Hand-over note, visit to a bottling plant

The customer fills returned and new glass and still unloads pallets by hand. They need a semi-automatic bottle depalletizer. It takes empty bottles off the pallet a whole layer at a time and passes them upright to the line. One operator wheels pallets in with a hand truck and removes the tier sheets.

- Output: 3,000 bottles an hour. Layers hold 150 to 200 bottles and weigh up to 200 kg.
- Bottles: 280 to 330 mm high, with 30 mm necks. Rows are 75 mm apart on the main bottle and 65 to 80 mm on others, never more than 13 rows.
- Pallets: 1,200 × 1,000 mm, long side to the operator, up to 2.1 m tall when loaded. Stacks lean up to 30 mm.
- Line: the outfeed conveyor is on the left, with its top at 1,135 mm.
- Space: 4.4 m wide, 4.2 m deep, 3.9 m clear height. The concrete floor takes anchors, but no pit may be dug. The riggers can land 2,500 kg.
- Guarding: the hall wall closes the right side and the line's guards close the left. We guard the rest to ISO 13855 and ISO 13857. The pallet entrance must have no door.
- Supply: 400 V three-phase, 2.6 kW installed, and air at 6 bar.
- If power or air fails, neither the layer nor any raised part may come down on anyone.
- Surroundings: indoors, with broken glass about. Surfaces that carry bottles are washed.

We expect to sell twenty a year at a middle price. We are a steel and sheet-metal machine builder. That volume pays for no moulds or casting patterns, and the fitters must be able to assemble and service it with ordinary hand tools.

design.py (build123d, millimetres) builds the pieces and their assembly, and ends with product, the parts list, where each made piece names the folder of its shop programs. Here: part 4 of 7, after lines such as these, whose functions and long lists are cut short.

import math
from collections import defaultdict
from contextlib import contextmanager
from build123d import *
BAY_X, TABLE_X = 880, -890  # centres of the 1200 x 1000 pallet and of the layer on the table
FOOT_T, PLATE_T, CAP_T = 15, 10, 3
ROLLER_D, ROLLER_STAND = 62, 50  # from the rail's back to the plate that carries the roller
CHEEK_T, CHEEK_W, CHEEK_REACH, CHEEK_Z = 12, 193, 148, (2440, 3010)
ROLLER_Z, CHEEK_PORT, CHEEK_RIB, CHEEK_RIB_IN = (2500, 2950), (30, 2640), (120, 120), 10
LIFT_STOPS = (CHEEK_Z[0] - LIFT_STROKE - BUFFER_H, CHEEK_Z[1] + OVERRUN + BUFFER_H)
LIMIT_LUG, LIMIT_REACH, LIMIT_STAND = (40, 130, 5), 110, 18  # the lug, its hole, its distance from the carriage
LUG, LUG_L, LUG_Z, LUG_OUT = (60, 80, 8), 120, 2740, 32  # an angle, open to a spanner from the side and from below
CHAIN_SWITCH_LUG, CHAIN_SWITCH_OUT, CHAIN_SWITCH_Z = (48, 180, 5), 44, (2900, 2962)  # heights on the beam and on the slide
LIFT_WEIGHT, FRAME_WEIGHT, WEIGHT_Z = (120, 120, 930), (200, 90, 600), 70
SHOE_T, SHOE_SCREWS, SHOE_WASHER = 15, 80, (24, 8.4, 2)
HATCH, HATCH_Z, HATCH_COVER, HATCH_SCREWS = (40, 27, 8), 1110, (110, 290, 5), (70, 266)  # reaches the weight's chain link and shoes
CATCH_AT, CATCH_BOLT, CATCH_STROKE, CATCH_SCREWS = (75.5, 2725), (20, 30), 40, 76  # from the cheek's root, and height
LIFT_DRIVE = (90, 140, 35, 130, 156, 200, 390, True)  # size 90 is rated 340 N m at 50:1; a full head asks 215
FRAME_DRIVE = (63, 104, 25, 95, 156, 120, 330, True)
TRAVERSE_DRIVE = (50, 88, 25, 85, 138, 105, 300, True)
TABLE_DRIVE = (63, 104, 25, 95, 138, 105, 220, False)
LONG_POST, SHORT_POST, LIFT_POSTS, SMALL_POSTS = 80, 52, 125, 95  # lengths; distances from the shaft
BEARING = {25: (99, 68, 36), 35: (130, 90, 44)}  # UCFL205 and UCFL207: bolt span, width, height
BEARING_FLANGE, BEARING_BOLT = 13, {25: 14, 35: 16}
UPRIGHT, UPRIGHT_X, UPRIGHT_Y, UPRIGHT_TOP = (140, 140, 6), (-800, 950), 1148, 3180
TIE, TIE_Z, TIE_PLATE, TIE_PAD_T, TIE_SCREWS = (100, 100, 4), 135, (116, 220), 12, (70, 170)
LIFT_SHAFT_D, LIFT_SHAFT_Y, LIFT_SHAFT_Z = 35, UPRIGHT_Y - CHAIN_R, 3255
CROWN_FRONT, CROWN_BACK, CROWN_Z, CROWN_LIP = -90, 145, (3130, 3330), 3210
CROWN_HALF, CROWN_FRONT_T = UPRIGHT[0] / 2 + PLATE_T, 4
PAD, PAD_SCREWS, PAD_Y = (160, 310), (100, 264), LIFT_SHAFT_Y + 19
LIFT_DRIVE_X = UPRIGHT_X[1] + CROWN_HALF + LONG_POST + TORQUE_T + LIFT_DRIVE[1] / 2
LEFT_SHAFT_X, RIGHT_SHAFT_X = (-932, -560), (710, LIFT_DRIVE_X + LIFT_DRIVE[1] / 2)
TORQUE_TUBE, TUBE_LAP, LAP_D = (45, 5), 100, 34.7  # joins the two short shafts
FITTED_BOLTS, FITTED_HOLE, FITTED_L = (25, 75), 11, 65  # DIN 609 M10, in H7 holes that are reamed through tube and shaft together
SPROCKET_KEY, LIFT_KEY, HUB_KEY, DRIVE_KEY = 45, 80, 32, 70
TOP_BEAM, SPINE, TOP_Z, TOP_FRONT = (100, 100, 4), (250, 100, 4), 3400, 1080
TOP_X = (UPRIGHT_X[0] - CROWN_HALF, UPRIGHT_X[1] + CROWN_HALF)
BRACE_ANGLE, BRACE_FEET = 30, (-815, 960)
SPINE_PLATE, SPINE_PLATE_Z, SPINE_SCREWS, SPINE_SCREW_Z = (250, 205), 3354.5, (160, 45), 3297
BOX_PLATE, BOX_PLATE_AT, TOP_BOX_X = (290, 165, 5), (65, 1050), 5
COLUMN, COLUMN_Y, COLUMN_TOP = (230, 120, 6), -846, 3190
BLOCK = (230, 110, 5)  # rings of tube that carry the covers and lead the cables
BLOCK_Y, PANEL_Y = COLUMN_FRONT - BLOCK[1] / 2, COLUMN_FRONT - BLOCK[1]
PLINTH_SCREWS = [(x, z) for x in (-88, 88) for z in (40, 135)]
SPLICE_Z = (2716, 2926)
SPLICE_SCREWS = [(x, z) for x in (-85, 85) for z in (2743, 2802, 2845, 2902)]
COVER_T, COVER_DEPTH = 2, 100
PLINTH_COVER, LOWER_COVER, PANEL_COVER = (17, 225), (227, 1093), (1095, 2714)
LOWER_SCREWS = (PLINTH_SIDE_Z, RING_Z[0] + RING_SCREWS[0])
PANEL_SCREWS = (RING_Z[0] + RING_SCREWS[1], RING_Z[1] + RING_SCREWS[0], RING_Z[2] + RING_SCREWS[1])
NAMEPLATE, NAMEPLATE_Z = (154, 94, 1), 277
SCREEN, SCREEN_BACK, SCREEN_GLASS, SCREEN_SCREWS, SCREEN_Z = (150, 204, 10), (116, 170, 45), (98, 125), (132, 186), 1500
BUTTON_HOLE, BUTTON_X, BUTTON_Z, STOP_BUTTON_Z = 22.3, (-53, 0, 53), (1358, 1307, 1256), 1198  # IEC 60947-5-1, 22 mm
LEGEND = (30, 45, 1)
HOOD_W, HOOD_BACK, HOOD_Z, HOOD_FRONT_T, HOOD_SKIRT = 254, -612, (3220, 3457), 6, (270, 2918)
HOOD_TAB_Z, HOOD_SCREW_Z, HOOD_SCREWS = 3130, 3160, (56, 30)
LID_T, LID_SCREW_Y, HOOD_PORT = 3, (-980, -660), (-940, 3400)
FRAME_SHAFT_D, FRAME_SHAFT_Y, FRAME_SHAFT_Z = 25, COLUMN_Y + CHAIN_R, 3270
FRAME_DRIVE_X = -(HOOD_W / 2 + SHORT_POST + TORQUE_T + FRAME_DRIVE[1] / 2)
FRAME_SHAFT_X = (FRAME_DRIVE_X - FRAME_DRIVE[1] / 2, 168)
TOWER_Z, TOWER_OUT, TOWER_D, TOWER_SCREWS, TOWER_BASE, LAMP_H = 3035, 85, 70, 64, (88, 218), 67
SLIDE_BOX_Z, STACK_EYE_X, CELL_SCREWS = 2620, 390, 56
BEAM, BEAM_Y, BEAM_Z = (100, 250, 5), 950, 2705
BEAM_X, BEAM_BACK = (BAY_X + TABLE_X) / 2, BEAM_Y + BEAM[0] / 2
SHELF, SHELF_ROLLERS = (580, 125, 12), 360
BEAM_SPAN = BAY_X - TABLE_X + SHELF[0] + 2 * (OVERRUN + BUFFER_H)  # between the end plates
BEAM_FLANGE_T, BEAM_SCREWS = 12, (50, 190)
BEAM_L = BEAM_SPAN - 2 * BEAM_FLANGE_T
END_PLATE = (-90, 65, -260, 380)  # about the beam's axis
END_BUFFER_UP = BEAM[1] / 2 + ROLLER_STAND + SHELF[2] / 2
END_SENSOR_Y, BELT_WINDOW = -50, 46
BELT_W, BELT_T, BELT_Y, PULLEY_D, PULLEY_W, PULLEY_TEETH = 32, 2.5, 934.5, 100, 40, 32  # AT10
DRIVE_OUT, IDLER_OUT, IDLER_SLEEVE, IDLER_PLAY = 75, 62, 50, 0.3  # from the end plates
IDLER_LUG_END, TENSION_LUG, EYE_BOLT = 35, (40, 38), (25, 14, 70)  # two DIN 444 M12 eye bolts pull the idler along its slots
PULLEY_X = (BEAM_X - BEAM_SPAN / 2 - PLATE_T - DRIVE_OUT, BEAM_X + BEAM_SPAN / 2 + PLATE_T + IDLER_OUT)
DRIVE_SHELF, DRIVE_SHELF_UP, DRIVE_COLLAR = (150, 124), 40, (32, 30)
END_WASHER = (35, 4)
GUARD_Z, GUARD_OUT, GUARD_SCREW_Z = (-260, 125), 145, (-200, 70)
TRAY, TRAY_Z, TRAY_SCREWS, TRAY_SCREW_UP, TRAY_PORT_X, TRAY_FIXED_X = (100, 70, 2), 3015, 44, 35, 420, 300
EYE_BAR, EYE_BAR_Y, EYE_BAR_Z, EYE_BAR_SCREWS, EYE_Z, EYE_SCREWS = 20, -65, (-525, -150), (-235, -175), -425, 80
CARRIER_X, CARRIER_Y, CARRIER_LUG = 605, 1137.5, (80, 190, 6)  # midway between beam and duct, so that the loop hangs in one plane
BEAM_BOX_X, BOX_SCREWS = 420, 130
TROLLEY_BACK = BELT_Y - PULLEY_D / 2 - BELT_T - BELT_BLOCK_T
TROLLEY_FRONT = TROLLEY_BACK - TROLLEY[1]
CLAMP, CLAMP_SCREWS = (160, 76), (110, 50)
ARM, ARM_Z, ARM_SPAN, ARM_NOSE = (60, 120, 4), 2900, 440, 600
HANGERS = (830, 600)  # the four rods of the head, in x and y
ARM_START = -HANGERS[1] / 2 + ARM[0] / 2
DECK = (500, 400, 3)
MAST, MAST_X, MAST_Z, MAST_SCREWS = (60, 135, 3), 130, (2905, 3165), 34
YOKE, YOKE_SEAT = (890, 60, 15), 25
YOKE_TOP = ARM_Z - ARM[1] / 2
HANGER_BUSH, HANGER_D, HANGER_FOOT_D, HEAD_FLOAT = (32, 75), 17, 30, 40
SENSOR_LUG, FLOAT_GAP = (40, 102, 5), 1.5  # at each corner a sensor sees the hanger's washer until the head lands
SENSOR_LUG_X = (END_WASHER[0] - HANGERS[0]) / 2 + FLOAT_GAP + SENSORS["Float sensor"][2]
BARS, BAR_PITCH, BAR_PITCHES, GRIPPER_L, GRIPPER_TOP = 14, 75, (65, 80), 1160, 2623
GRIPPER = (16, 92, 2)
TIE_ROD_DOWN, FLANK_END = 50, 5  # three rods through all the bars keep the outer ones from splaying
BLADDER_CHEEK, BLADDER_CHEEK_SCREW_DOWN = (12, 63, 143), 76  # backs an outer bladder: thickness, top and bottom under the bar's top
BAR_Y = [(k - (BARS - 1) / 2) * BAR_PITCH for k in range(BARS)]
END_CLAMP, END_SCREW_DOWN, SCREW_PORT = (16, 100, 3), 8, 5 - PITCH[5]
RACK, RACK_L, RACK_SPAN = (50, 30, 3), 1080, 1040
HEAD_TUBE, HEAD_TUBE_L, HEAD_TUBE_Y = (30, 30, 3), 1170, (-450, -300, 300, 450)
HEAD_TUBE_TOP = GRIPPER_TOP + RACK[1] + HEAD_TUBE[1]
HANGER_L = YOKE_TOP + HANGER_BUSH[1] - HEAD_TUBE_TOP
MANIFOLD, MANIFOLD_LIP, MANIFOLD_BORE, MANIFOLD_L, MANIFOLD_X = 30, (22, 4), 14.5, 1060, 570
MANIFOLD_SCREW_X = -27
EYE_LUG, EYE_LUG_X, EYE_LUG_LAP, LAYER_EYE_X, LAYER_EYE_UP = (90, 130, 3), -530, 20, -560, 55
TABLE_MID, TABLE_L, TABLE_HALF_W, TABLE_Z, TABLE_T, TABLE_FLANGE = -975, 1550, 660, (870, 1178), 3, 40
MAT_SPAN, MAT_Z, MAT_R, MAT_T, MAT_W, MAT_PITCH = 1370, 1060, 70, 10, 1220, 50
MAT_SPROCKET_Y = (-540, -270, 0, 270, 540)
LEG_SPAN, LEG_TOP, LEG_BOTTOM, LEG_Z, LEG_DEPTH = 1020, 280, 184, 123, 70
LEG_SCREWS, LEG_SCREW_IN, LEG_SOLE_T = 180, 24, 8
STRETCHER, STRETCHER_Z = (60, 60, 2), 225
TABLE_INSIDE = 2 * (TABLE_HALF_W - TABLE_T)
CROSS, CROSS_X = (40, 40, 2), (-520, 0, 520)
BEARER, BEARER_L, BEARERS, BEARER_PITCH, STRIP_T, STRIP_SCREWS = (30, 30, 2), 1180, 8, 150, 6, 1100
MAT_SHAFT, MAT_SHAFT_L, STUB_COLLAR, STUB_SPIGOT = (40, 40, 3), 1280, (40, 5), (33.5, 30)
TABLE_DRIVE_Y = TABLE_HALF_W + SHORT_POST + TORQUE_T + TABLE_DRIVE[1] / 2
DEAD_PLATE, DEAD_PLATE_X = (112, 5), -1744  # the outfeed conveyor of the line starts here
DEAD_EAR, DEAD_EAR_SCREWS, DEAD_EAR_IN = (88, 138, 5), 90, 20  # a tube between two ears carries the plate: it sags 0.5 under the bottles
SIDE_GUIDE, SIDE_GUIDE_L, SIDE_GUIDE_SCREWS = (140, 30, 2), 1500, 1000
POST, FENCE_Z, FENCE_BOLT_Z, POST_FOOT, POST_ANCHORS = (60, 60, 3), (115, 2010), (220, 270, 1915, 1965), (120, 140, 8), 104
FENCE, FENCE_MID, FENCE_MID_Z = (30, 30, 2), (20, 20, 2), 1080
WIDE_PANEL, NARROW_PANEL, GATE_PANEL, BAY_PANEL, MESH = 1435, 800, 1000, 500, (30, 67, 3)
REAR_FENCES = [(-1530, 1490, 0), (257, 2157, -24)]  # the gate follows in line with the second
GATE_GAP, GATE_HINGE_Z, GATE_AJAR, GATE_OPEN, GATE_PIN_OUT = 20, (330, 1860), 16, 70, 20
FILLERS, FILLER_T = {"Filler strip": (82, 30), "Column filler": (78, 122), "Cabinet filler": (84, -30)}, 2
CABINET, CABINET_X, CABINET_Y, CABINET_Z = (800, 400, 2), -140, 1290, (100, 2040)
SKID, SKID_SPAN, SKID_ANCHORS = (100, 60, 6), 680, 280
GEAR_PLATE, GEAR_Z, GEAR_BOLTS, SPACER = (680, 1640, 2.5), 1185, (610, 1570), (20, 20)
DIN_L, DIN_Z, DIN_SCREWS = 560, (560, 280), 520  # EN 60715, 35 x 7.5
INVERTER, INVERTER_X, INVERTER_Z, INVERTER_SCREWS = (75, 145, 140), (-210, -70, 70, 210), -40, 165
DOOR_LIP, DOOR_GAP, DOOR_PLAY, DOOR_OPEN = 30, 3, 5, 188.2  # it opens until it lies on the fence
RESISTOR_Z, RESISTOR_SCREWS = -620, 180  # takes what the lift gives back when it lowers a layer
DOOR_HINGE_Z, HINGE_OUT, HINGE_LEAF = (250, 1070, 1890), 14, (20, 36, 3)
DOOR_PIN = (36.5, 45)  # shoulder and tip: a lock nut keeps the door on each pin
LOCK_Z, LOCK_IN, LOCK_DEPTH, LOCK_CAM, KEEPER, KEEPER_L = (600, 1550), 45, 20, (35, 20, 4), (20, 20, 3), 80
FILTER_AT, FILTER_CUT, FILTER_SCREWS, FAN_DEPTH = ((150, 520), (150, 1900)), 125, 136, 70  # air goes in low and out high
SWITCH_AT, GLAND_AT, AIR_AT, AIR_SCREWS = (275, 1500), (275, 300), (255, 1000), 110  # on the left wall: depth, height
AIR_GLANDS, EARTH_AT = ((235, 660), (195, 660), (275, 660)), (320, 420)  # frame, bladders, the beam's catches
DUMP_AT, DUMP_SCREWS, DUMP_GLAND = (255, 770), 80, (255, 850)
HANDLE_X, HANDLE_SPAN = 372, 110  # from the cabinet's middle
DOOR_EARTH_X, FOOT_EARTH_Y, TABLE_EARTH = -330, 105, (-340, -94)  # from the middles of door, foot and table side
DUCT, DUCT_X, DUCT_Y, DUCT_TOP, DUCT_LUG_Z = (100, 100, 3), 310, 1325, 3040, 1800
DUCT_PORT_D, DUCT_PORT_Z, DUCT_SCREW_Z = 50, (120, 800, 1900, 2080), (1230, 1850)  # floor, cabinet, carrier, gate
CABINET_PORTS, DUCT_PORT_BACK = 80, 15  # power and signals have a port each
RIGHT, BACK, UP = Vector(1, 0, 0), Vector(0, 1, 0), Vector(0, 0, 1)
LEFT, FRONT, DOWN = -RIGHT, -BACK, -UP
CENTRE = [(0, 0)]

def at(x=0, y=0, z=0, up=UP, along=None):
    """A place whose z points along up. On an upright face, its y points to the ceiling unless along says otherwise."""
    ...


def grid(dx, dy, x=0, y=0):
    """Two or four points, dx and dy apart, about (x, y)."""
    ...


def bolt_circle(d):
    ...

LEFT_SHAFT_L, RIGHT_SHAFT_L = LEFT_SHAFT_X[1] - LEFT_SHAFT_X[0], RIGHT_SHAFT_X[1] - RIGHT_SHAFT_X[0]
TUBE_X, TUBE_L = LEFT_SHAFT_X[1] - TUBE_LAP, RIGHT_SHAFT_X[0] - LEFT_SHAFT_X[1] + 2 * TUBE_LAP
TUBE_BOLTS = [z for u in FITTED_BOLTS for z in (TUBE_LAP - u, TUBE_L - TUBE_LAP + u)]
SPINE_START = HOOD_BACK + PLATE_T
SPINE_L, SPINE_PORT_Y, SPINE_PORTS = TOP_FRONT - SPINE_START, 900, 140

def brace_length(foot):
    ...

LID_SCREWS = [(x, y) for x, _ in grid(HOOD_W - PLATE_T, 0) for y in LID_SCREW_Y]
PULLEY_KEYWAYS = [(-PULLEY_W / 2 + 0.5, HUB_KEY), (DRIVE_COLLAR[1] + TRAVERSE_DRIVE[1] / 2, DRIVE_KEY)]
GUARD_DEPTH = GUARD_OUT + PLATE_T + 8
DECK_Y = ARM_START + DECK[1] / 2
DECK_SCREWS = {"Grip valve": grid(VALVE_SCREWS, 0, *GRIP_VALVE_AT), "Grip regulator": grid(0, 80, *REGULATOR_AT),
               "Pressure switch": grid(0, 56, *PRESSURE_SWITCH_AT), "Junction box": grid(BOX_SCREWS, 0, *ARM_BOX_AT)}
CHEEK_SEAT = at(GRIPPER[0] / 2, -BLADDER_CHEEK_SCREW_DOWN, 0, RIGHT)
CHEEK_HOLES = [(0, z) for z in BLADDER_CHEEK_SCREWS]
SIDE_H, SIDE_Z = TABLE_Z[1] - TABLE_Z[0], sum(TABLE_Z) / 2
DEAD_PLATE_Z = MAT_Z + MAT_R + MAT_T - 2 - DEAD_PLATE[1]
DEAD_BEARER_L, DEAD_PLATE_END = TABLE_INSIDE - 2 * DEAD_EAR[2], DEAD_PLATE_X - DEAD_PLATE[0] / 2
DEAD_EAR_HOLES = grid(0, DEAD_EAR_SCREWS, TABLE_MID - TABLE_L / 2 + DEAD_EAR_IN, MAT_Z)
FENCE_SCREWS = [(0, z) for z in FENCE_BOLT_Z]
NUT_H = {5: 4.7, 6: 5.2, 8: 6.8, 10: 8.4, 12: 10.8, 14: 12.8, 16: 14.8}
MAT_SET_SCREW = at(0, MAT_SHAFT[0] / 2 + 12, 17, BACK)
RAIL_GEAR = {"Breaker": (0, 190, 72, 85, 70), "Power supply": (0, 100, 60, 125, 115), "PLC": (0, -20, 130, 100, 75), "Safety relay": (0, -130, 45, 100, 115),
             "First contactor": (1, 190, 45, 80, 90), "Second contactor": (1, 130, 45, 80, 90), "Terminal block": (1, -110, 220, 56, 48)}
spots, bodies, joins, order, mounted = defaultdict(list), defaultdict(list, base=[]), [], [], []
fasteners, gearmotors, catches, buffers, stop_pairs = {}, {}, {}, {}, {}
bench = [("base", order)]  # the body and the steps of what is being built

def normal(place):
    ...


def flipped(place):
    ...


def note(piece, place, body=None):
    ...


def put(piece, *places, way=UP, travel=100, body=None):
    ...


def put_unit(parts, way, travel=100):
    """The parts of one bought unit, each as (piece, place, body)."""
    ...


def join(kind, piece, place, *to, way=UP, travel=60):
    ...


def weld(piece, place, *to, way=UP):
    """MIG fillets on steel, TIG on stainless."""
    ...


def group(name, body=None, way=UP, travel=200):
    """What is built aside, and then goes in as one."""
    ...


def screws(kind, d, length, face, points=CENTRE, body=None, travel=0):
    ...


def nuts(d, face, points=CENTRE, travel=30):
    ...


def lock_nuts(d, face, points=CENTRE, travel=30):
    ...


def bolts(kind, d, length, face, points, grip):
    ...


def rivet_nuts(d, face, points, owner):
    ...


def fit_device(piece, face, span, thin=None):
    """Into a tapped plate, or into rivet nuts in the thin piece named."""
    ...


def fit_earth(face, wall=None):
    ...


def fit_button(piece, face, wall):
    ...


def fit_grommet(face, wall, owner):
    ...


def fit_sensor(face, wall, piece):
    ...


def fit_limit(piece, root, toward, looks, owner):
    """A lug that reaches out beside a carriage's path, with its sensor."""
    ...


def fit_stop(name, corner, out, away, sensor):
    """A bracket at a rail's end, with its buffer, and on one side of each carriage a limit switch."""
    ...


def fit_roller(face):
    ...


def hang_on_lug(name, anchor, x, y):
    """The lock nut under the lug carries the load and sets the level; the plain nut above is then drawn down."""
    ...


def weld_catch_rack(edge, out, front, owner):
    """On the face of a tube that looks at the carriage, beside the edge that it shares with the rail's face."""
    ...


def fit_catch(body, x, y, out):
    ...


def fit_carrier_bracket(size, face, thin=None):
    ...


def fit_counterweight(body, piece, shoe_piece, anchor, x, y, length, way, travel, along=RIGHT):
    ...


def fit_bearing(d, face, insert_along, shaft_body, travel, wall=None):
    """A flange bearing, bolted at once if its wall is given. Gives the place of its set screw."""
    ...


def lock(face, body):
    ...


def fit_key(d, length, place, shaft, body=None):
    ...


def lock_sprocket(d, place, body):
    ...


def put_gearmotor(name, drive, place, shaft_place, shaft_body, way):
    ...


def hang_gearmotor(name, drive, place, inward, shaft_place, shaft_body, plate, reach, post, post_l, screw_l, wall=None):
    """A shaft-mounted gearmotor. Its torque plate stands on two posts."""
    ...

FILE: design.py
def build_hood():
    shaft_at = lambda x: at(x, FRAME_SHAFT_Y, FRAME_SHAFT_Z, RIGHT, UP)
    with group("hood", travel=800):
        front = put("Hood front", at(0, PANEL_Y, SPLICE_Z[0], FRONT))
        sides = [weld("Hood side", at(x, FRAME_SHAFT_Y, FRAME_SHAFT_Z, RIGHT), front, way=BACK) for x in (-HOOD_W / 2, HOOD_W / 2 - PLATE_T)]
        weld("Hood back", at(0, HOOD_BACK, HOOD_Z[0], FRONT), *sides, way=BACK)
        fit_grommet(at(-HOOD_W / 2, *HOOD_PORT, LEFT), PLATE_T, sides[0])
        put("Frame sprocket", shaft_at(0), travel=300, body="frame shaft")
        with group("frame shaft", "frame shaft", RIGHT, 500):
            shaft = put("Frame shaft", shaft_at(FRAME_SHAFT_X[0]))
            fit_key(25, HUB_KEY, shaft_at(0), shaft)
        lock_sprocket(25, shaft_at(0), "frame shaft")
        for side in (LEFT, RIGHT):
            lock(fit_bearing(25, at(side.X * HOOD_W / 2, FRAME_SHAFT_Y, FRAME_SHAFT_Z, side), UP, "frame shaft", 180, PLATE_T), "frame shaft")
        fit_key(25, DRIVE_KEY, shaft_at(FRAME_DRIVE_X), shaft, "frame shaft")
        hang_gearmotor("Frame", FRAME_DRIVE, at(FRAME_DRIVE_X, FRAME_SHAFT_Y, FRAME_SHAFT_Z, LEFT, BACK), RIGHT, shaft_at(FRAME_DRIVE_X), "frame shaft",
                       "Small torque plate", SMALL_POSTS, "Short torque post", SHORT_POST, 70)
    bolts("Button screw", 10, 25, at(0, PANEL_Y - HOOD_FRONT_T, 0, FRONT), SPLICE_SCREWS, HOOD_FRONT_T + BLOCK[2])
    for side in (LEFT, RIGHT):
        put("Hood shim", at(side.X * COLUMN[0] / 2, COLUMN_Y, HOOD_SCREW_Z, side), way=BACK, travel=COLUMN[1])
        screws("Hex screw", 6, 20, at(side.X * HOOD_W / 2, COLUMN_Y, HOOD_SCREW_Z, side), grid(*HOOD_SCREWS))
    put("Hood lid", at(0, FRAME_SHAFT_Y, HOOD_Z[1]))
    screws("Button screw", 5, 12, at(z=HOOD_Z[1] + LID_T), LID_SCREWS)

def build_panel():
    cover_at = lambda heights: at(0, PANEL_Y - COVER_T, heights[0], BACK)
    front = at(0, PANEL_Y - COVER_T, 0, FRONT)
    with group("panel", way=FRONT, travel=120):
        put("Panel cover", cover_at(PANEL_COVER))
        screen = front * Pos(0, SCREEN_Z)
        put_unit([("Touch screen", screen, None), ("Screen glass", screen * Pos(0, 0, SCREEN[2] - 3), None)], FRONT, 60)
        screws("Cap screw", 4, 8, flipped(screen * Pos(0, 0, -COVER_T)), grid(*SCREEN_SCREWS))
        rows = [("Red button", "Red button", "Green button"), ("Selector", "Selector", "Blue button"), ("Blue button", "Green button", "Yellow button")]
        for z, row in zip(BUTTON_Z, rows):
            for x, piece in zip(BUTTON_X, row):
                put("Legend plate", front * Pos(x, z), way=FRONT)
                fit_button(piece, front * Pos(x, z, LEGEND[2]), COVER_T + LEGEND[2])
        put("Stop collar", front * Pos(0, STOP_BUTTON_Z), way=FRONT)
        fit_button("Stop button", front * Pos(0, STOP_BUTTON_Z, 2), COVER_T + 2)
    lower = put("Lower cover", cover_at(LOWER_COVER), way=FRONT, travel=120)
    for side in (LEFT, RIGHT):
        screws("Button screw", 5, 8, at(side.X * (BLOCK[0] / 2 + COVER_T), BLOCK_Y, 0, side), [(0, z) for z in LOWER_SCREWS + PANEL_SCREWS])
    put("Plinth cover", cover_at(PLINTH_COVER), way=FRONT, travel=120)
    screws("Button screw", 5, 8, front, PLINTH_SCREWS)
    join("glue", "Nameplate", front * Pos(0, NAMEPLATE_Z), lower, way=FRONT)
    tower = at(0, PANEL_Y - HOOD_FRONT_T, TOWER_Z, FRONT, UP)
    lamps = [(f"{colour} lamp", tower * at(TOWER_BASE[1] + k * LAMP_H, 0, TOWER_OUT, RIGHT), None) for k, colour in enumerate(("Green", "Amber", "Red"))]
    put_unit([("Tower base", tower, None), *lamps], FRONT)
    screws("Cap screw", 5, 8, tower * Pos(0, 0, 3), grid(TOWER_SCREWS, 0))


def build_upright(name, x, inward):
    inner_x = x + inward.X * UPRIGHT[0] / 2
    with group(name + " upright", way=-inward, travel=300):
        foot = put("Upright foot", at(x, UPRIGHT_Y))
        upright = weld("Upright", at(x, UPRIGHT_Y, FOOT_T, along=inward), foot)
        weld("Lift rail", at(inner_x, UPRIGHT_Y, LIFT_STOPS[0], along=inward.cross(UP)), upright, way=inward)
        weld_catch_rack((inner_x, UPRIGHT_Y - UPRIGHT[1] / 2), inward, FRONT, upright)
        weld("Tie pad", at(inner_x, UPRIGHT_Y, TIE_Z, inward), upright, way=inward)
        if inward == LEFT:
            fit_earth(at(x, UPRIGHT_Y + FOOT_EARTH_Y, FOOT_T))
        cheeks = [weld("Crown cheek", at(u, LIFT_SHAFT_Y, LIFT_SHAFT_Z, RIGHT), upright) for u in (x - CROWN_HALF, x + CROWN_HALF - PLATE_T)]
        weld("Crown front", at(x, LIFT_SHAFT_Y + CROWN_FRONT + CROWN_FRONT_T, CROWN_LIP, FRONT), *cheeks, way=FRONT)
        weld("Crown cap", at(x, PAD_Y, CROWN_Z[1]), *cheeks)
        fit_counterweight(name + " counterweight", "Lift counterweight", "Lift shoe", "Duplex anchor", x, UPRIGHT_Y, LIFT_WEIGHT[2], DOWN, 1200, inward)
        hatch = at(x - inward.X * UPRIGHT[0] / 2, UPRIGHT_Y, HATCH_Z, -inward)
        put("Hatch cover", hatch, way=-inward)
        screws("Button screw", 6, 10, hatch * Pos(0, 0, HATCH_COVER[2]), grid(*HATCH_SCREWS))
        parked = at(x, UPRIGHT_Y - FOOT_EARTH_Y, FOOT_T + NUT_H[12])
        with group(name + " blocking screw", travel=30):
            screws("Hex screw", 12, 25, parked)
            nuts(12, flipped(parked))
        buffers["lift low"] = fit_stop(name + " low stop", (inner_x, UPRIGHT_Y, LIFT_STOPS[0]), inward, DOWN, inward == LEFT)
    mounted.append(foot)


END_X = (BEAM_X - BEAM_SPAN / 2, BEAM_X + BEAM_SPAN / 2)  # inner faces of the end plates
CHAIN_Y = BEAM_BACK + LUG_OUT


def build_beam():
    start = BEAM_X - BEAM_L / 2
    faces = [(UPRIGHT_X[0] + UPRIGHT[0] / 2 + ROLLER_STAND, LEFT), (UPRIGHT_X[1] - UPRIGHT[0] / 2 - ROLLER_STAND, RIGHT)]
    with group("beam", "beam", LEFT, 300):
        beam = put("Beam", at(BEAM_X, BEAM_Y, BEAM_Z, RIGHT))
        weld("Traverse rail", at(start, BEAM_Y, BEAM_Z + BEAM[1] / 2, RIGHT), beam)
        weld("Traverse rail", at(start, BEAM_Y, BEAM_Z - BEAM[1] / 2, RIGHT, FRONT), beam, way=DOWN)
        weld("Beam flange", at(END_X[0], BEAM_Y, BEAM_Z, RIGHT), beam, way=LEFT)
        weld("Beam flange", at(start + BEAM_L, BEAM_Y, BEAM_Z, RIGHT), beam, way=RIGHT)
        for x, out in faces:
            cheek = weld("Roller cheek", at(x - CHEEK_T * (out == RIGHT), BEAM_BACK, CHEEK_Z[0], RIGHT), beam, way=BACK)
            for _, z in grid(0, BEAM[1] - 2 * CHEEK_RIB_IN - PLATE_T, 0, BEAM_Z):
                weld("Cheek rib", at(x - out.X * CHEEK_T, BEAM_BACK, z - PLATE_T / 2, along=RIGHT if out == LEFT else BACK), cheek, beam, way=BACK)
        for x, out in zip(UPRIGHT_X, (LEFT, RIGHT)):
            lug = weld("Chain lug", at(x, BEAM_BACK, LUG_Z, RIGHT, BACK), beam, way=BACK)
            switch_x = x - out.X * CHAIN_SWITCH_OUT
            weld("Chain switch lug", at(switch_x - out.X * CHAIN_SWITCH_LUG[2], CHAIN_Y, LUG_Z + LUG[2], out), lug, way=BACK)
            fit_sensor(at(switch_x, CHAIN_Y, CHAIN_SWITCH_Z[0], out), CHAIN_SWITCH_LUG[2], "Chain switch")
        weld("Carrier lug", at(CARRIER_X, BEAM_BACK, BEAM_Z), beam, way=BACK)
        for x, out in faces:
            for z in ROLLER_Z:
                fit_roller(at(x, UPRIGHT_Y, z, out, UP))
        for side, chain_x, (x, out) in zip(("left", "right"), UPRIGHT_X, faces):
            hang_on_lug(side + " chain anchor", "Duplex anchor", chain_x, CHAIN_Y)
            fit_catch(side + " catch", x - out.X * CHEEK_T, BEAM_BACK + CATCH_AT[0], -out)
        fit_carrier_bracket("Wide", at(CARRIER_X, CARRIER_Y, BEAM_Z, DOWN))
        fit_device("Junction box", at(BEAM_BOX_X, BEAM_BACK, BEAM_Z, BACK), BOX_SCREWS)


def build_portal():
    build_upright("right", UPRIGHT_X[1], LEFT)
    build_beam()
    build_upright("left", UPRIGHT_X[0], RIGHT)
    for name, x, inward in (("right", UPRIGHT_X[1], LEFT), ("left", UPRIGHT_X[0], RIGHT)):
        buffers["lift high"] = fit_stop(name + " high stop", (x + inward.X * UPRIGHT[0] / 2, UPRIGHT_Y, LIFT_STOPS[1]), inward, UP, inward == LEFT)
    faces = [at(x + side.X * (UPRIGHT[0] / 2 + TIE_PAD_T), UPRIGHT_Y, TIE_Z, side) for x, side in zip(UPRIGHT_X, (RIGHT, LEFT))]
    with group("base tie", way=BACK, travel=300):
        tie = put("Base tie", faces[0] * Pos(0, 0, PLATE_T))
        for face in faces:
            weld("Tie plate", face, tie, way=-normal(face))
    for face in faces:
        screws("Hex screw", 10, 20, face * Pos(0, 0, PLATE_T), grid(*TIE_SCREWS))


def build_trolley():
    deck = at(TABLE_X, 0, ARM_Z + ARM[1] / 2 + DECK[2])
    reach = BEAM[1] / 2 + ROLLER_STAND
    with group("trolley", "trolley", LEFT, 800):
        plate = put("Trolley plate", at(TABLE_X, TROLLEY_BACK, BEAM_Z, FRONT))
        for z in (BEAM_Z + reach, BEAM_Z - reach - SHELF[2]):
            weld("Trolley shelf", at(TABLE_X, TROLLEY_BACK, z), plate, way=BACK)
        tubes = []
        for x, _ in grid(ARM_SPAN, 0, TABLE_X):
            tubes.append(weld("Arm tube", at(x, ARM_START, ARM_Z, BACK), plate, way=FRONT))
            weld("Arm gusset", at(x - PLATE_T / 2, TROLLEY_FRONT, YOKE_TOP, RIGHT, FRONT), plate, tubes[-1], way=DOWN)
        nose = weld("Arm nose", at(TABLE_X, -HANGERS[1] / 2, ARM_Z, RIGHT), *tubes, way=FRONT)
        for side in (LEFT, RIGHT):
            weld("Arm cap", at(TABLE_X + side.X * ARM_NOSE / 2, -HANGERS[1] / 2, ARM_Z, side), nose, way=side)
        weld("Arm rung", at(TABLE_X - (ARM_SPAN - ARM[0]) / 2, HANGERS[1] / 2, ARM_Z, RIGHT), *tubes)
        sheet = weld("Valve deck", deck * Pos(0, DECK_Y, -DECK[2]), *tubes)
        for x, _ in grid(SHELF_ROLLERS, 0, TABLE_X):
            for side in (UP, DOWN):
                fit_roller(at(x, BEAM_Y, BEAM_Z + side.Z * reach, -side))
        put("Belt block", at(TABLE_X, TROLLEY_BACK, BEAM_Z, BACK), way=BACK)
        put("Belt clamp", at(TABLE_X, BELT_Y - PULLEY_D / 2, BEAM_Z, BACK), way=BACK)
        screws("Cap screw", 8, 35, at(TABLE_X, TROLLEY_FRONT, BEAM_Z, FRONT), grid(*CLAMP_SCREWS))
        for name, y in (("front yoke", -HANGERS[1] / 2), ("rear yoke", HANGERS[1] / 2)):
            with group(name, way=DOWN, travel=120):
                yoke = put("Yoke", at(TABLE_X, y, YOKE_TOP - YOKE[2]))
                for side in (LEFT, RIGHT):
                    x = TABLE_X - side.X * SENSOR_LUG_X
                    weld("Sensor lug", at(x, y, YOKE_TOP, -side), yoke)
                    fit_sensor(at(x, y, YOKE_TOP + HANGER_BUSH[1] + END_WASHER[1] / 2, side), SENSOR_LUG[2], "Float sensor")
                for x, _ in grid(HANGERS[0], 0, TABLE_X):
                    join("press", "Hanger bush", at(x, y, YOKE_TOP), yoke)
            screws("Cap screw", 10, 20, at(TABLE_X, y, YOKE_TOP + ARM[2]), grid(ARM_SPAN, 0), travel=ARM[1] + 30)
        for piece, ((x0, y0), (x1, y1)) in DECK_SCREWS.items():
            fit_device(piece, deck * Pos((x0 + x1) / 2, (y0 + y1) / 2) * Rot(0, 0, 90 * (x0 == x1)), math.hypot(x1 - x0, y1 - y0), sheet)


def build_traverse():
    left, right = at(END_X[0] - PLATE_T, BEAM_Y, BEAM_Z, RIGHT), at(END_X[1], BEAM_Y, BEAM_Z, RIGHT)
    drive, idler = (at(x, BELT_Y, BEAM_Z) for x in PULLEY_X)
    jaws = [(-IDLER_SLEEVE / 2, DOWN), (IDLER_SLEEVE / 2 + IDLER_PLAY, UP)]  # inner faces of the idler's lugs

    def stop(name, x, inward, plate):
        lug_top = BEAM_Z + END_BUFFER_UP + SHELF[2] / 2 + LIMIT_STAND + LIMIT_LUG[2]
        fit_limit("End lug", (x, BEAM_Y + END_SENSOR_Y, lug_top), inward, DOWN, plate)
        buffers[name] = put("Buffer", at(x, BEAM_Y, BEAM_Z + END_BUFFER_UP, inward), way=inward, travel=20)

    bench.append(("beam", order))
    with group("drive end", way=LEFT, travel=150):
        plate = put("End plate", left)
        weld("Drive shelf", drive * Pos(0, 0, DRIVE_SHELF_UP), plate, way=LEFT)
        stop("traverse low", END_X[0], RIGHT, plate)
    screws("Hex screw", 10, 20, at(END_X[0] - PLATE_T, BEAM_Y, BEAM_Z, LEFT), grid(*BEAM_SCREWS))
    middle = drive * Pos(0, 0, DRIVE_SHELF_UP + PLATE_T + TRAVERSE_DRIVE[1] / 2)
    put_gearmotor("Traverse", TRAVERSE_DRIVE, middle * Rot(0, 0, 90), middle, "drive pulley", LEFT)
    screws("Cap screw", 8, 20, flipped(drive * Pos(0, 0, DRIVE_SHELF_UP)), bolt_circle(TRAVERSE_DRIVE[3]))
    shoulder = drive * Pos(0, 0, PULLEY_W / 2)
    with group("drive pulley", "drive pulley", DOWN, 140):
        shaft = put("Pulley shaft", shoulder)
        for z, length in PULLEY_KEYWAYS:
            fit_key(25, length, shoulder * Pos(0, 0, z), shaft)
        put("Drive pulley", drive, way=DOWN)
        end = flipped(drive * Pos(0, 0, -PULLEY_W / 2))
        put("End washer", end, way=DOWN)
        screws("Hex screw", 8, 20, end * Pos(0, 0, END_WASHER[1]))
    end = middle * Pos(0, 0, TRAVERSE_DRIVE[1] / 2)
    put("End washer", end, body="drive pulley")
    screws("Hex screw", 8, 20, end * Pos(0, 0, END_WASHER[1]), body="drive pulley")
    with group("idler end", way=RIGHT, travel=150):
        plate = put("End plate", right)
        for z, side in jaws:
            lug = weld("Idler lug", idler * Pos(0, 0, z - PLATE_T * (side == DOWN)), plate, way=RIGHT)
            weld("Tension lug", idler * at(IDLER_LUG_END, 0, z, RIGHT, side.cross(RIGHT)), lug, way=RIGHT)
        stop("traverse high", END_X[1], LEFT, plate)
    outer = right * Pos(0, 0, PLATE_T)
    screws("Hex screw", 10, 20, outer, grid(*BEAM_SCREWS))
    put_unit([("Idler axle", idler, None), ("Idler pulley", idler, "idler pulley")], RIGHT)
    _, eye_t, eye_l = EYE_BOLT
    for z, side in jaws:
        eye = idler * Pos(0, 0, z + side.Z * (PLATE_T + eye_t / 2))
        order.append({"put": [note("Eye bolt", eye)], "path": [[IDLER_LUG_END - eye_l - 2, 0, 0], list(side * 60)]})
        lock_nuts(12, eye * at(IDLER_LUG_END + PLATE_T, up=RIGHT))
    bolts("Hex screw", 12, 120, idler * Pos(0, 0, jaws[1][0] + PLATE_T + eye_t), CENTRE, IDLER_SLEEVE + IDLER_PLAY + 2 * (PLATE_T + eye_t))
    order.append({"put": [note("Toothed belt", at(sum(PULLEY_X) / 2, BELT_Y, BEAM_Z))], "in_place": "threaded"})
    put("Photocell bar", at(END_X[1] + PLATE_T + EYE_BAR / 2, BEAM_Y + EYE_BAR_Y, BEAM_Z), way=RIGHT)
    screws("Cap screw", 6, 30, outer * Pos(0, 0, EYE_BAR), [(EYE_BAR_Y, z) for z in EYE_BAR_SCREWS])
    fit_device("Clearance photocell", outer * Pos(EYE_BAR_Y, EYE_Z, EYE_BAR) * Rot(0, 0, -90), EYE_SCREWS)
    middle_y, half = BEAM_Y + sum(END_PLATE[:2]) / 2, (END_PLATE[1] - END_PLATE[0]) / 2 + COVER_T
    put("Idler guard", at(END_X[1] + PLATE_T + GUARD_OUT, middle_y, BEAM_Z, LEFT), way=RIGHT, travel=GUARD_DEPTH + 10)
    for side in (FRONT, BACK):
        screws("Button screw", 5, 10, at(END_X[1] + PLATE_T / 2, middle_y + side.Y * half, BEAM_Z, side), [(0, z) for z in GUARD_SCREW_Z])
    tray = put("Carrier tray", at(BEAM_X, BEAM_Y, TRAY_Z), way=FRONT, travel=200)
    fit_grommet(at(TRAY_PORT_X, BEAM_Y, TRAY_Z, DOWN), TRAY[2], tray)
    fit_carrier_bracket("Narrow", at(TRAY_FIXED_X, BEAM_Y, TRAY_Z + TRAY[2]), tray)
    for x, inward in zip(END_X, (RIGHT, LEFT)):
        screws("Cap screw", 6, 12, at(x + inward.X * TRAY[2], BEAM_Y, TRAY_Z + TRAY_SCREW_UP, inward), grid(TRAY_SCREWS, 0))
    bench[-1] = ("trolley", order)
    foot = at(TABLE_X + MAST_X, TROLLEY_FRONT - MAST[2], MAST_Z[0], BACK)
    mast = put("Carrier mast", foot, way=FRONT, travel=200)
    screws("Cap screw", 6, 12, flipped(foot * Pos(0, 30)), grid(MAST_SCREWS, 0))
    fit_carrier_bracket("Narrow", at(TABLE_X + MAST_X, BEAM_Y, MAST_Z[1]), mast)
    bench.pop()


def build_head():
    hangers = grid(*HANGERS, TABLE_X)
    with group("head", "head", DOWN, 150):
        racks = put("Bar rack", *[at(x, 0, GRIPPER_TOP) for x, _ in grid(RACK_SPAN, 0, TABLE_X)])
        tubes = [weld("Inner head tube" if abs(y) == HANGERS[1] / 2 else "Outer head tube", at(TABLE_X, y, HEAD_TUBE_TOP - HEAD_TUBE[1] / 2, RIGHT), *racks)
                 for y in HEAD_TUBE_Y]
        behind = HEAD_TUBE_Y[0] + HEAD_TUBE[0] / 2
        sheet = weld("Photocell lug", at(TABLE_X + EYE_LUG_X, behind + EYE_LUG[2], HEAD_TUBE_TOP - EYE_LUG_LAP, FRONT), tubes[0])
        fit_device("Layer photocell", at(TABLE_X + LAYER_EYE_X, behind, HEAD_TUBE_TOP + LAYER_EYE_UP, FRONT, UP), CELL_SCREWS, sheet)
        put("Hanger rod", *[at(x, y, HEAD_TUBE_TOP) for x, y in hangers])
        screws("Cap screw", 10, 20, at(TABLE_X, 0, HEAD_TUBE_TOP - HEAD_TUBE[2], DOWN), grid(*HANGERS), travel=60)
        for k, y in enumerate(BAR_Y, 1):
            outer = k in (1, BARS)  # these two have a cheek on the outside, and swell inward
            bar, bladder = (at(TABLE_X, y, GRIPPER_TOP, LEFT if k == turned_round else RIGHT) for turned_round in (1, BARS))
            with group(f"gripper bar {k}", way=DOWN, travel=60):
                name = put("Outer gripper bar" if outer else "Gripper bar", bar)
                put_unit([("Bladder", bladder, None), ("Bladder flank", bladder, f"grip {k}")], normal(bladder), GRIPPER_L + 20)
                if outer:
                    rivet_nuts(5, bar * CHEEK_SEAT, CHEEK_HOLES, name)
                    put("Bladder cheek", bar, way=normal(bar * CHEEK_SEAT), travel=30)
                    screws("Button screw", 5, 20, bar * CHEEK_SEAT * Pos(0, 0, BLADDER_CHEEK[0]), CHEEK_HOLES)
                for side in (LEFT, RIGHT):
                    end = at(TABLE_X + side.X * GRIPPER_L / 2, y, GRIPPER_TOP - END_SCREW_DOWN, side)
                    put("End clamp", end, way=side, travel=20)
                    screws("Button screw", 5, 12, end * Pos(0, 0, END_CLAMP[2]))
            screws("Button screw", 6, 16, at(TABLE_X, y, GRIPPER_TOP + RACK[2]), grid(RACK_SPAN, 0))
        fasteners["Tie rod"] = f"ROD M8x{RACK_L}"
        rods = CENTRE + grid(RACK_SPAN, 0)
        put("Tie rod", *[at(TABLE_X + x, RACK_L / 2, GRIPPER_TOP - TIE_ROD_DOWN, BACK) for x, _ in rods], way=BACK, travel=RACK_L + 20)
        for side in (FRONT, BACK):  # these nuts are only run up to touch; the swollen bladders load the middle one with 850 N
            face = at(TABLE_X, side.Y * (BAR_Y[-1] + GRIPPER[0] / 2), GRIPPER_TOP - TIE_ROD_DOWN, side)
            put("Large washer", *[face * Pos(*p) for p in rods], way=side, travel=60)
            lock_nuts(8, face * Pos(0, 0, SHOE_WASHER[2]), rods, 60)
        x, middle = TABLE_X + MANIFOLD_X, HEAD_TUBE_TOP + MANIFOLD / 2
        for k in (0, -1):
            rivet_nuts(5, at(x + MANIFOLD_SCREW_X, HEAD_TUBE_Y[k], HEAD_TUBE_TOP), CENTRE, tubes[k])
        put("Manifold", at(x, 0, HEAD_TUBE_TOP, BACK))
        screws("Cap screw", 5, 12, at(x + MANIFOLD_SCREW_X, 0, HEAD_TUBE_TOP + MANIFOLD_LIP[1]), grid(0, 2 * HEAD_TUBE_Y[-1]))
        put("Push in fitting", *[at(x + MANIFOLD / 2, y, middle, RIGHT) for y in BAR_Y], way=RIGHT, travel=20)
        put("Inlet fitting", at(x, 0, HEAD_TUBE_TOP + MANIFOLD), travel=20)
        for end in (FRONT, BACK):
            put("Manifold plug", at(x, end.Y * MANIFOLD_L / 2, middle, end), way=end, travel=20)
    top = HEAD_TUBE_TOP + HANGER_L
    put("End washer", *[at(x, y, top) for x, y in hangers], travel=20, body="head")
    screws("Hex screw", 8, 20, at(z=top + END_WASHER[1]), hangers, "head")


def build_top_frame():
    lean = math.radians(BRACE_ANGLE)
    with group("top frame", travel=300):
        beam = put("Top beam", at(TOP_X[0], TOP_FRONT + TOP_BEAM[0] / 2, TOP_Z, RIGHT))
        for x, side in zip(TOP_X, (LEFT, RIGHT)):
            weld("Top beam cap", at(x, TOP_FRONT + TOP_BEAM[0] / 2, TOP_Z, side), beam, way=side)
        spine = weld("Spine", at(0, SPINE_START, TOP_Z, BACK), beam, way=FRONT)
        weld("Spine plate", at(0, SPINE_START, SPINE_PLATE_Z, FRONT), spine, way=FRONT)
        for piece, foot in zip(("Left brace", "Right brace"), BRACE_FEET):
            s = math.copysign(1, foot)
            heading, across = Vector(s * math.sin(lean), math.cos(lean), 0), Vector(-s * math.cos(lean), math.sin(lean), 0)
            weld(piece, at(s * SPINE[0] / 2, TOP_FRONT - brace_length(foot) * math.cos(lean), TOP_Z, heading, across), spine, beam)
        for x in UPRIGHT_X:
            weld("Top pad", at(x, PAD_Y, CROWN_Z[1] + PLATE_T), beam, way=DOWN)
        plate = at(*BOX_PLATE_AT, TOP_Z - SPINE[1] / 2, FRONT)
        weld("Box plate", plate, spine, way=DOWN)
        for x, _ in grid(SPINE_PORTS, 0):
            fit_grommet(at(x, SPINE_PORT_Y, TOP_Z - SPINE[1] / 2, DOWN), SPINE[2], spine)
        fit_device("Junction box", plate * Pos(TOP_BOX_X - BOX_PLATE_AT[0], -105, BOX_PLATE[2]), BOX_SCREWS)
    for x in UPRIGHT_X:
        for _, y in grid(0, PAD_SCREWS[1], 0, PAD_Y):
            screws("Hex screw", 10, 20, at(x, y, CROWN_Z[1], DOWN), grid(PAD_SCREWS[0], 0))
    screws("Hex screw", 10, 20, at(0, SPINE_START, SPINE_SCREW_Z, BACK), grid(*SPINE_SCREWS))


def build_lift_drive():
    shaft_at = lambda x: at(x, LIFT_SHAFT_Y, LIFT_SHAFT_Z, RIGHT)
    cheek = lambda x, side: at(x + side.X * CROWN_HALF, LIFT_SHAFT_Y, LIFT_SHAFT_Z, side)
    bearing = lambda x, side: fit_bearing(35, cheek(x, side), BACK, "lift shaft", 240)
    set_screws = [bearing(x, side) for x, side in zip(UPRIGHT_X, (RIGHT, LEFT))]
    sprockets = put("Lift sprocket", *[shaft_at(x) for x in UPRIGHT_X], way=BACK, travel=250, body="lift shaft")
    bench.append(("lift shaft", order))
    put("Torque tube", shaft_at(TUBE_X), travel=200)
    shafts = [put("Left lift shaft", shaft_at(LEFT_SHAFT_X[0]), way=LEFT, travel=LEFT_SHAFT_L),
              put("Right lift shaft", shaft_at(RIGHT_SHAFT_X[0]), way=RIGHT, travel=RIGHT_SHAFT_L)]
    seats = [shaft_at(TUBE_X + z) * at(TORQUE_TUBE[0] / 2, up=RIGHT) for z in TUBE_BOLTS]
    put("Fitted bolt", *seats, way=normal(seats[0]), travel=FITTED_L + 5)
    for seat in seats:
        lock_nuts(10, flipped(seat * Pos(0, 0, -TORQUE_TUBE[0])))
    bench.pop()
    set_screws += [bearing(x, side) for x, side in zip(UPRIGHT_X, (LEFT, RIGHT))]
    for face in set_screws:
        lock(face, "lift shaft")
    for x, sprocket, shaft in zip(UPRIGHT_X, sprockets, shafts):
        fit_key(35, SPROCKET_KEY, shaft_at(x), shaft, "lift shaft")
        order[-1] |= {"travel": 200, "aside": {sprocket: [SPROCKET_KEY, 0, 0]}}
        lock_sprocket(35, shaft_at(x), "lift shaft")
        for side in (LEFT, RIGHT):
            screws("Hex screw", BEARING_BOLT[35], 45, cheek(x, side) * Pos(0, 0, BEARING_FLANGE), grid(BEARING[35][0], 0))
            for (_, y), out in zip(grid(0, BEARING[35][0], 0, LIFT_SHAFT_Y), ([DOWN * 150, RIGHT * math.copysign(700, x)], [BACK * 250])):
                nut = lock_nuts(BEARING_BOLT[35], at(x + side.X * UPRIGHT[0] / 2, y, LIFT_SHAFT_Z, -side))
                order[-1] = {"put": [nut], "path": [list(move) for move in (side * -27, *out)]}
    fit_key(35, LIFT_KEY, shaft_at(LIFT_DRIVE_X), shafts[1], "lift shaft")
    hang_gearmotor("Lift", LIFT_DRIVE, at(LIFT_DRIVE_X, LIFT_SHAFT_Y, LIFT_SHAFT_Z, LEFT), LEFT, shaft_at(LIFT_DRIVE_X), "lift shaft",
                   "Large torque plate", LIFT_POSTS, "Long torque post", LONG_POST, 100)


MAT_X = (TABLE_MID - MAT_SPAN / 2, TABLE_MID + MAT_SPAN / 2)


def build_table():
    edges = [(-TABLE_HALF_W, BACK), (TABLE_HALF_W, FRONT)]
    bearer_top = MAT_Z + MAT_R - STRIP_T
    bearer_y = [(k - (BEARERS - 1) / 2) * BEARER_PITCH for k in range(BEARERS)]
    with group("table", way=LEFT, travel=1800):
        sides = put("Table side", *[at(TABLE_MID, y, SIDE_Z, inward) for y, inward in edges])
        crosses = [weld("Cross tube", at(TABLE_MID + x, -TABLE_INSIDE / 2, bearer_top - BEARER[1] - CROSS[1] / 2, BACK), *sides, way=LEFT if x < 0 else RIGHT)
                   for x in sorted(CROSS_X, key=abs)]
        for y in bearer_y:
            bearer = weld("Bearer", at(TABLE_MID, y, bearer_top - BEARER[1] / 2, RIGHT), *crosses)
            rivet_nuts(4, at(TABLE_MID, y, bearer_top), grid(STRIP_SCREWS, 0), bearer)
        fit_earth(flipped(at(TABLE_MID, TABLE_HALF_W, SIDE_Z, FRONT) * Pos(*TABLE_EARTH)), TABLE_T)
        put("Wear strip", *[at(TABLE_MID, y, bearer_top) for y in bearer_y])
        screws("Countersunk screw", 4, 16, at(TABLE_MID, 0, bearer_top + STRIP_T - 0.3), [p for y in bearer_y for p in grid(STRIP_SCREWS, 0, 0, y)])
        for name, (x, _) in zip(("left trestle", "right trestle"), grid(LEG_SPAN, 0, TABLE_MID)):
            with group(name, way=DOWN):
                stretcher = put("Stretcher", at(x, -TABLE_INSIDE / 2, STRETCHER_Z, BACK))
                soles = [at(x, y + inward.Y * LEG_DEPTH / 2, LEG_Z - LEG_SOLE_T) for y, inward in edges]
                for (y, inward), sole in zip(edges, soles):
                    leg = weld("Table leg", at(x, y, LEG_Z, inward), stretcher, way=-inward)
                    weld("Leg sole", sole, leg, way=DOWN)
                nuts(16, flipped(soles[0]))
                nuts(16, flipped(soles[1]))
                mounted.extend(put("Levelling foot", *[sole * Pos(0, 0, LEG_SOLE_T - LEG_Z) for sole in soles], way=DOWN))
            for y, inward in edges:
                under, points = at(x, y + inward.Y * LEG_SCREW_IN, TABLE_Z[0] - TABLE_T, DOWN), grid(LEG_SCREWS, 0)
                names = screws("Hex screw", 8, 20, under, points)
                bench[-1][1][-1] = {"put": names, "path": [[0, 0, -30], [0, 150 * inward.Y, 0]]}
                lock_nuts(8, flipped(under * Pos(0, 0, -2 * TABLE_T)), points, 20)
        for body, x, out, rear in zip(("mat", "mat idler"), MAT_X, (LEFT, RIGHT), ("Drive stub", "Shaft stub")):
            with group(body + " shaft", body, out, 200):
                shaft = put("Mat shaft", at(x, -MAT_SHAFT_L / 2, MAT_Z, BACK))
                weld("Shaft stub", at(x, -MAT_SHAFT_L / 2, MAT_Z, FRONT), shaft, way=FRONT)
                stub = weld(rear, at(x, MAT_SHAFT_L / 2, MAT_Z, BACK), shaft, way=BACK)
                for y in reversed(MAT_SPROCKET_Y):
                    put("Mat sprocket", at(x, y, MAT_Z, BACK), way=FRONT, travel=y + TABLE_HALF_W + 70)
                    screws("Set screw", 6, 12, at(x, y, MAT_Z, BACK) * MAT_SET_SCREW)
            for y, inward in edges:
                lock(fit_bearing(25, at(x, y, MAT_Z, -inward, UP), out, body, 180, TABLE_T), body)
            if body == "mat":
                middle = at(x, TABLE_DRIVE_Y, MAT_Z, BACK)
                fit_key(25, DRIVE_KEY, middle, stub, body)
                hang_gearmotor("Table", TABLE_DRIVE, at(x, TABLE_DRIVE_Y, MAT_Z, BACK, DOWN), FRONT, middle, body,
                               "Small torque plate", SMALL_POSTS, "Short torque post", SHORT_POST, 80, TABLE_T)
        bench[-1][1].append({"put": [note("Mat", at(TABLE_MID, 0, MAT_Z, FRONT))], "in_place": "threaded"})
        with group("dead plate", way=LEFT, travel=150):
            plate = put("Dead plate", at(DEAD_PLATE_X, 0, DEAD_PLATE_Z))
            bearer = weld("Dead plate bearer", at(DEAD_PLATE_END + 5 + CROSS[0] / 2, -DEAD_BEARER_L / 2, DEAD_PLATE_Z - CROSS[1] / 2, BACK), plate, way=DOWN)
            for y in (-DEAD_BEARER_L / 2, TABLE_INSIDE / 2):
                weld("Dead plate ear", at(DEAD_PLATE_END, y, DEAD_PLATE_Z, FRONT), plate, bearer, way=DOWN)
        for y, inward in edges:
            for x, z in DEAD_EAR_HOLES:
                bolts("Hex screw", 8, 20, at(x, y, z, -inward), CENTRE, TABLE_T + DEAD_EAR[2])
        top = TABLE_Z[1] + SIDE_GUIDE[2]
        for (y, inward), side in zip(edges, sides):
            rivet_nuts(6, at(TABLE_MID, y + inward.Y * LEG_SCREW_IN, TABLE_Z[1]), grid(SIDE_GUIDE_SCREWS, 0), side)
        put("Side guide", *[at(TABLE_MID, y, top, DOWN, inward.cross(DOWN)) for y, inward in edges])
        screws("Button screw", 6, 12, at(TABLE_MID, 0, top), grid(SIDE_GUIDE_SCREWS, 2 * (TABLE_HALF_W - LEG_SCREW_IN)))


GEAR_FACE = at(CABINET_X, CABINET_Y + CABINET[2] + SPACER[1] + GEAR_PLATE[2], GEAR_Z, BACK)
SWITCH_WALL = at(CABINET_X - CABINET[0] / 2, CABINET_Y, 0, LEFT)


def on_switch_wall(depth, z):
    return SWITCH_WALL * Pos(-depth, z)


DOOR_FACE_Y = CABINET_Y + CABINET[1] + DOOR_GAP + CABINET[2]
DOOR_AXIS = on_switch_wall(CABINET[1] - DOOR_LIP, 0) * Pos(0, 0, HINGE_OUT)

LOCKS = {name: at(CABINET_X + CABINET[0] / 2 - LOCK_IN, DOOR_FACE_Y, z, BACK, RIGHT) for name, z in zip(("lower lock", "upper lock"), LOCK_Z)}
HINGE_SEATS = [on_switch_wall(CABINET[1] - DOOR_LIP, z) for z in DOOR_HINGE_Z]


def hang_door():
    t = CABINET[2]
    with group("door", "door"):
        door = put("Cabinet door", at(CABINET_X, DOOR_FACE_Y, 0, FRONT))
        for seat in HINGE_SEATS:
            weld("Door leaf", seat, door, way=LEFT)
        fit_earth(at(CABINET_X + DOOR_EARTH_X, DOOR_FACE_Y - t, EARTH_AT[1], FRONT), t)
        join("glue", "Door gasket", at(CABINET_X, DOOR_FACE_Y - t, sum(CABINET_Z) / 2, FRONT), door, way=FRONT)
        for body, face in LOCKS.items():
            put_unit([("Lock housing", face, None), ("Lock spindle", face, body)], BACK, 40)
            put("Panel nut", flipped(face * Pos(0, 0, -t)), way=FRONT, travel=40)
            put("Lock cam", face * Pos(0, 0, -LOCK_DEPTH), way=FRONT, travel=20, body=body)
            screws("Button screw", 6, 8, flipped(face * Pos(0, 0, -LOCK_DEPTH - LOCK_CAM[2])), body=body)
    order[-1] = {"put": ["@door"], "path": [[0, 0, KEEPER_L], [0, 200, 0]]}  # it goes down on to its pins, the cams behind their keepers
    for seat in HINGE_SEATS:
        lock_nuts(5, seat * at(0, DOOR_PIN[0], HINGE_OUT, BACK))


def build_cabinet():
    w, depth, t = CABINET
    middle = CABINET_Y + depth / 2
    with group("cable duct"):
        foot = put("Duct foot", at(DUCT_X, DUCT_Y))
        duct = weld("Cable duct", at(DUCT_X, DUCT_Y, POST_FOOT[2]), foot)
        weld("Duct lug", at(DUCT_X, DUCT_Y - DUCT[1] / 2, DUCT_LUG_Z, along=LEFT), duct, way=FRONT)
        fit_carrier_bracket("Wide", at(DUCT_X, CARRIER_Y, DUCT_LUG_Z, DOWN))
        rivet_nuts(6, at(DUCT_X - DUCT[0] / 2, DUCT_Y + DUCT_PORT_BACK, 0, LEFT), [(0, z) for z in DUCT_SCREW_Z], duct)
        for z, side in ((DUCT_PORT_Z[0], RIGHT), (DUCT_PORT_Z[2], FRONT), (DUCT_PORT_Z[3], RIGHT)):
            fit_grommet(at(*(Vector(DUCT_X, DUCT_Y, z) + side * DUCT[0] / 2), side), DUCT[2], duct)
    mounted.append(foot)
    with group("cabinet", way=BACK, travel=500):
        shell = put("Cabinet shell", at(CABINET_X, CABINET_Y, 0, BACK))
        floor = weld("Cabinet end", at(CABINET_X, middle, CABINET_Z[0]), shell, way=DOWN)
        weld("Cabinet end", at(CABINET_X, middle, CABINET_Z[1] - t), shell)
        skids = [weld("Cabinet skid", at(CABINET_X - inward.X * SKID_SPAN / 2, middle, SKID[0] / 2, UP.cross(inward), UP), floor, way=DOWN) for inward in (LEFT, RIGHT)]
        for seat in HINGE_SEATS:
            weld("Wall leaf", seat, shell, way=LEFT)
        for z in LOCK_Z:
            weld("Door keeper", at(CABINET_X + w / 2 - t, DOOR_FACE_Y - LOCK_DEPTH + KEEPER[2], z, along=LEFT), shell, way=LEFT)
        fit_earth(flipped(on_switch_wall(*EARTH_AT) * Pos(0, 0, -t)), t)
        put("Plate spacer", *[GEAR_FACE * Pos(x, y, -GEAR_PLATE[2] - SPACER[1]) for x, y in grid(*GEAR_BOLTS)], way=BACK)
        with group("gear plate", way=BACK, travel=depth):
            plate = put("Gear plate", GEAR_FACE * Pos(0, 0, -GEAR_PLATE[2]))
            points = [p for z in DIN_Z for p in grid(DIN_SCREWS, 0, 0, z)]
            rivet_nuts(5, GEAR_FACE, points, plate)
            rails = put("DIN rail", *[GEAR_FACE * Pos(0, z) for z in DIN_Z], way=BACK)
            screws("Cap screw", 5, 12, GEAR_FACE * Pos(0, 0, 1), points)
            for piece, (rail, x, *_) in RAIL_GEAR.items():
                join("snap", piece, GEAR_FACE * Pos(x, DIN_Z[rail]), rails[rail], way=BACK)
            for x in INVERTER_X:
                fit_device("Inverter", GEAR_FACE * Pos(x, INVERTER_Z) * Rot(0, 0, 90), INVERTER_SCREWS, plate)
            fit_device("Brake resistor", GEAR_FACE * Pos(0, RESISTOR_Z), RESISTOR_SCREWS, plate)
        bolts("Hex screw", 8, 35, at(CABINET_X, CABINET_Y, GEAR_Z, FRONT), grid(*GEAR_BOLTS), t + SPACER[1] + GEAR_PLATE[2])
        put("Main switch", on_switch_wall(*SWITCH_AT) * Pos(0, 0, -t), way=RIGHT, travel=50)
        put("Switch collar", on_switch_wall(*SWITCH_AT), way=LEFT, travel=50)
        for spot in (GLAND_AT, *AIR_GLANDS, DUMP_GLAND):
            fit_button("Cable gland", on_switch_wall(*spot), t)
        for piece, spot in zip(("Filter fan", "Outlet filter"), FILTER_AT):
            put(piece, on_switch_wall(*spot), way=LEFT)
            bolts("Cap screw", 5, 12, on_switch_wall(*spot) * Pos(0, 0, 3), grid(FILTER_SCREWS, FILTER_SCREWS), 3 + t)
        for piece, spot, span in (("Air service unit", AIR_AT, AIR_SCREWS), ("Dump valve", DUMP_AT, DUMP_SCREWS)):
            put(piece, on_switch_wall(*spot), way=LEFT)
            bolts("Cap screw", 5, 12, on_switch_wall(*spot) * Pos(0, 0, 3), grid(span, 0), 3 + t)
        for z in DUCT_SCREW_Z:
            face = at(CABINET_X + HANDLE_X, CABINET_Y, z, FRONT, UP)
            put("Bow handle", face, way=FRONT)
            screws("Cap screw", 5, 12, flipped(face * Pos(0, 0, -t)), grid(HANDLE_SPAN, 0))
    screws("Button screw", 6, 12, at(CABINET_X + w / 2 - t, DUCT_Y + DUCT_PORT_BACK, 0, LEFT), [(0, z) for z in DUCT_SCREW_Z])
    for _, z in grid(0, CABINET_PORTS, 0, DUCT_PORT_Z[1]):
        fit_grommet(at(CABINET_X + w / 2 - t, DUCT_Y + DUCT_PORT_BACK, z, LEFT), t + DUCT[2], duct)
    mounted.extend(skids)
    hang_door()


def weld_post(name, place, piece, foot_piece="Post foot", seat=Pos(0, 0, POST_FOOT[2]), way=UP):
    with group(name, way=way):
        foot = put(foot_piece, place)
        post = weld(piece, place * seat, foot)
        if piece == "Fence post":
            weld("Post cap", place * Pos(0, 0, FENCE_Z[1] - CAP_T), post)
    mounted.append(foot)
    return post


def weld_panel(place, size, width):
    """Stiles, rails and mesh, from x = 0 to the width. Gives the stiles and the mesh."""
    behind, start = Plane(place).y_dir, lambda y, z: place * at(FENCE[0], y, z, RIGHT)
    stiles = put("Fence stile", place * at(FENCE[0] / 2, 0, FENCE_Z[0]), place * at(width - FENCE[0] / 2, 0, FENCE_Z[0], along=LEFT))
    rails = [weld(f"{size} fence rail", start(0, z), *stiles, way=behind) for z in (FENCE_Z[0] + FENCE[1] / 2, FENCE_Z[1] - FENCE[1] / 2)]
    weld(f"{size} mid rail", start((FENCE[1] - FENCE_MID[0]) / 2, FENCE_MID_Z), *stiles, way=behind)
    return stiles, weld(f"{size} mesh", place * at(width / 2, FENCE[1] / 2, sum(FENCE_Z) / 2, BACK), *stiles, *rails, way=behind)


def fence_line(x, y, angle):
    return Pos(x, y) * Rot(0, 0, angle)


def post_face(place, side):
    return place * at(side.X * POST[0] / 2, up=side)


def fit_filler(piece, face, post):
    rivet_nuts(6, face, FENCE_SCREWS, post)
    put(piece, face, way=normal(face))
    screws("Button screw", 6, 12, face * Pos(0, 0, FILLER_T), FENCE_SCREWS)


def build_fence(name, start, size, width, filler_piece=None, way=UP):
    place = fence_line(*start)
    inner = place * Pos(POST[0] / 2, 0)
    with group(name, way=way, travel=FENCE_Z[1]):
        for k, side in enumerate((RIGHT, LEFT)):
            foot = place * Pos(k * (width + POST[0]), 0)
            post = weld_post(f"{name} post {k + 1}", foot, "Fence post")
            rivet_nuts(6, post_face(foot, side), FENCE_SCREWS, post)
        with group(name + " panel", way=Plane(place).y_dir):
            _, mesh = weld_panel(inner, size, width)
        for x, side in ((FENCE[2], RIGHT), (width - FENCE[2], LEFT)):
            screws("Cap screw", 6, 12, inner * at(x, up=side), FENCE_SCREWS, travel=50)
        if filler_piece:
            fit_filler(filler_piece, post_face(foot, RIGHT), post)
    return mesh, post


GATE_START = fence_line(*REAR_FENCES[1]) * Pos(NARROW_PANEL + 1.5 * POST[0], 0)  # the face of the post that it shuts against
GATE_AXIS = GATE_START * Pos(GATE_PANEL + 1.5 * GATE_GAP, GATE_PIN_OUT)
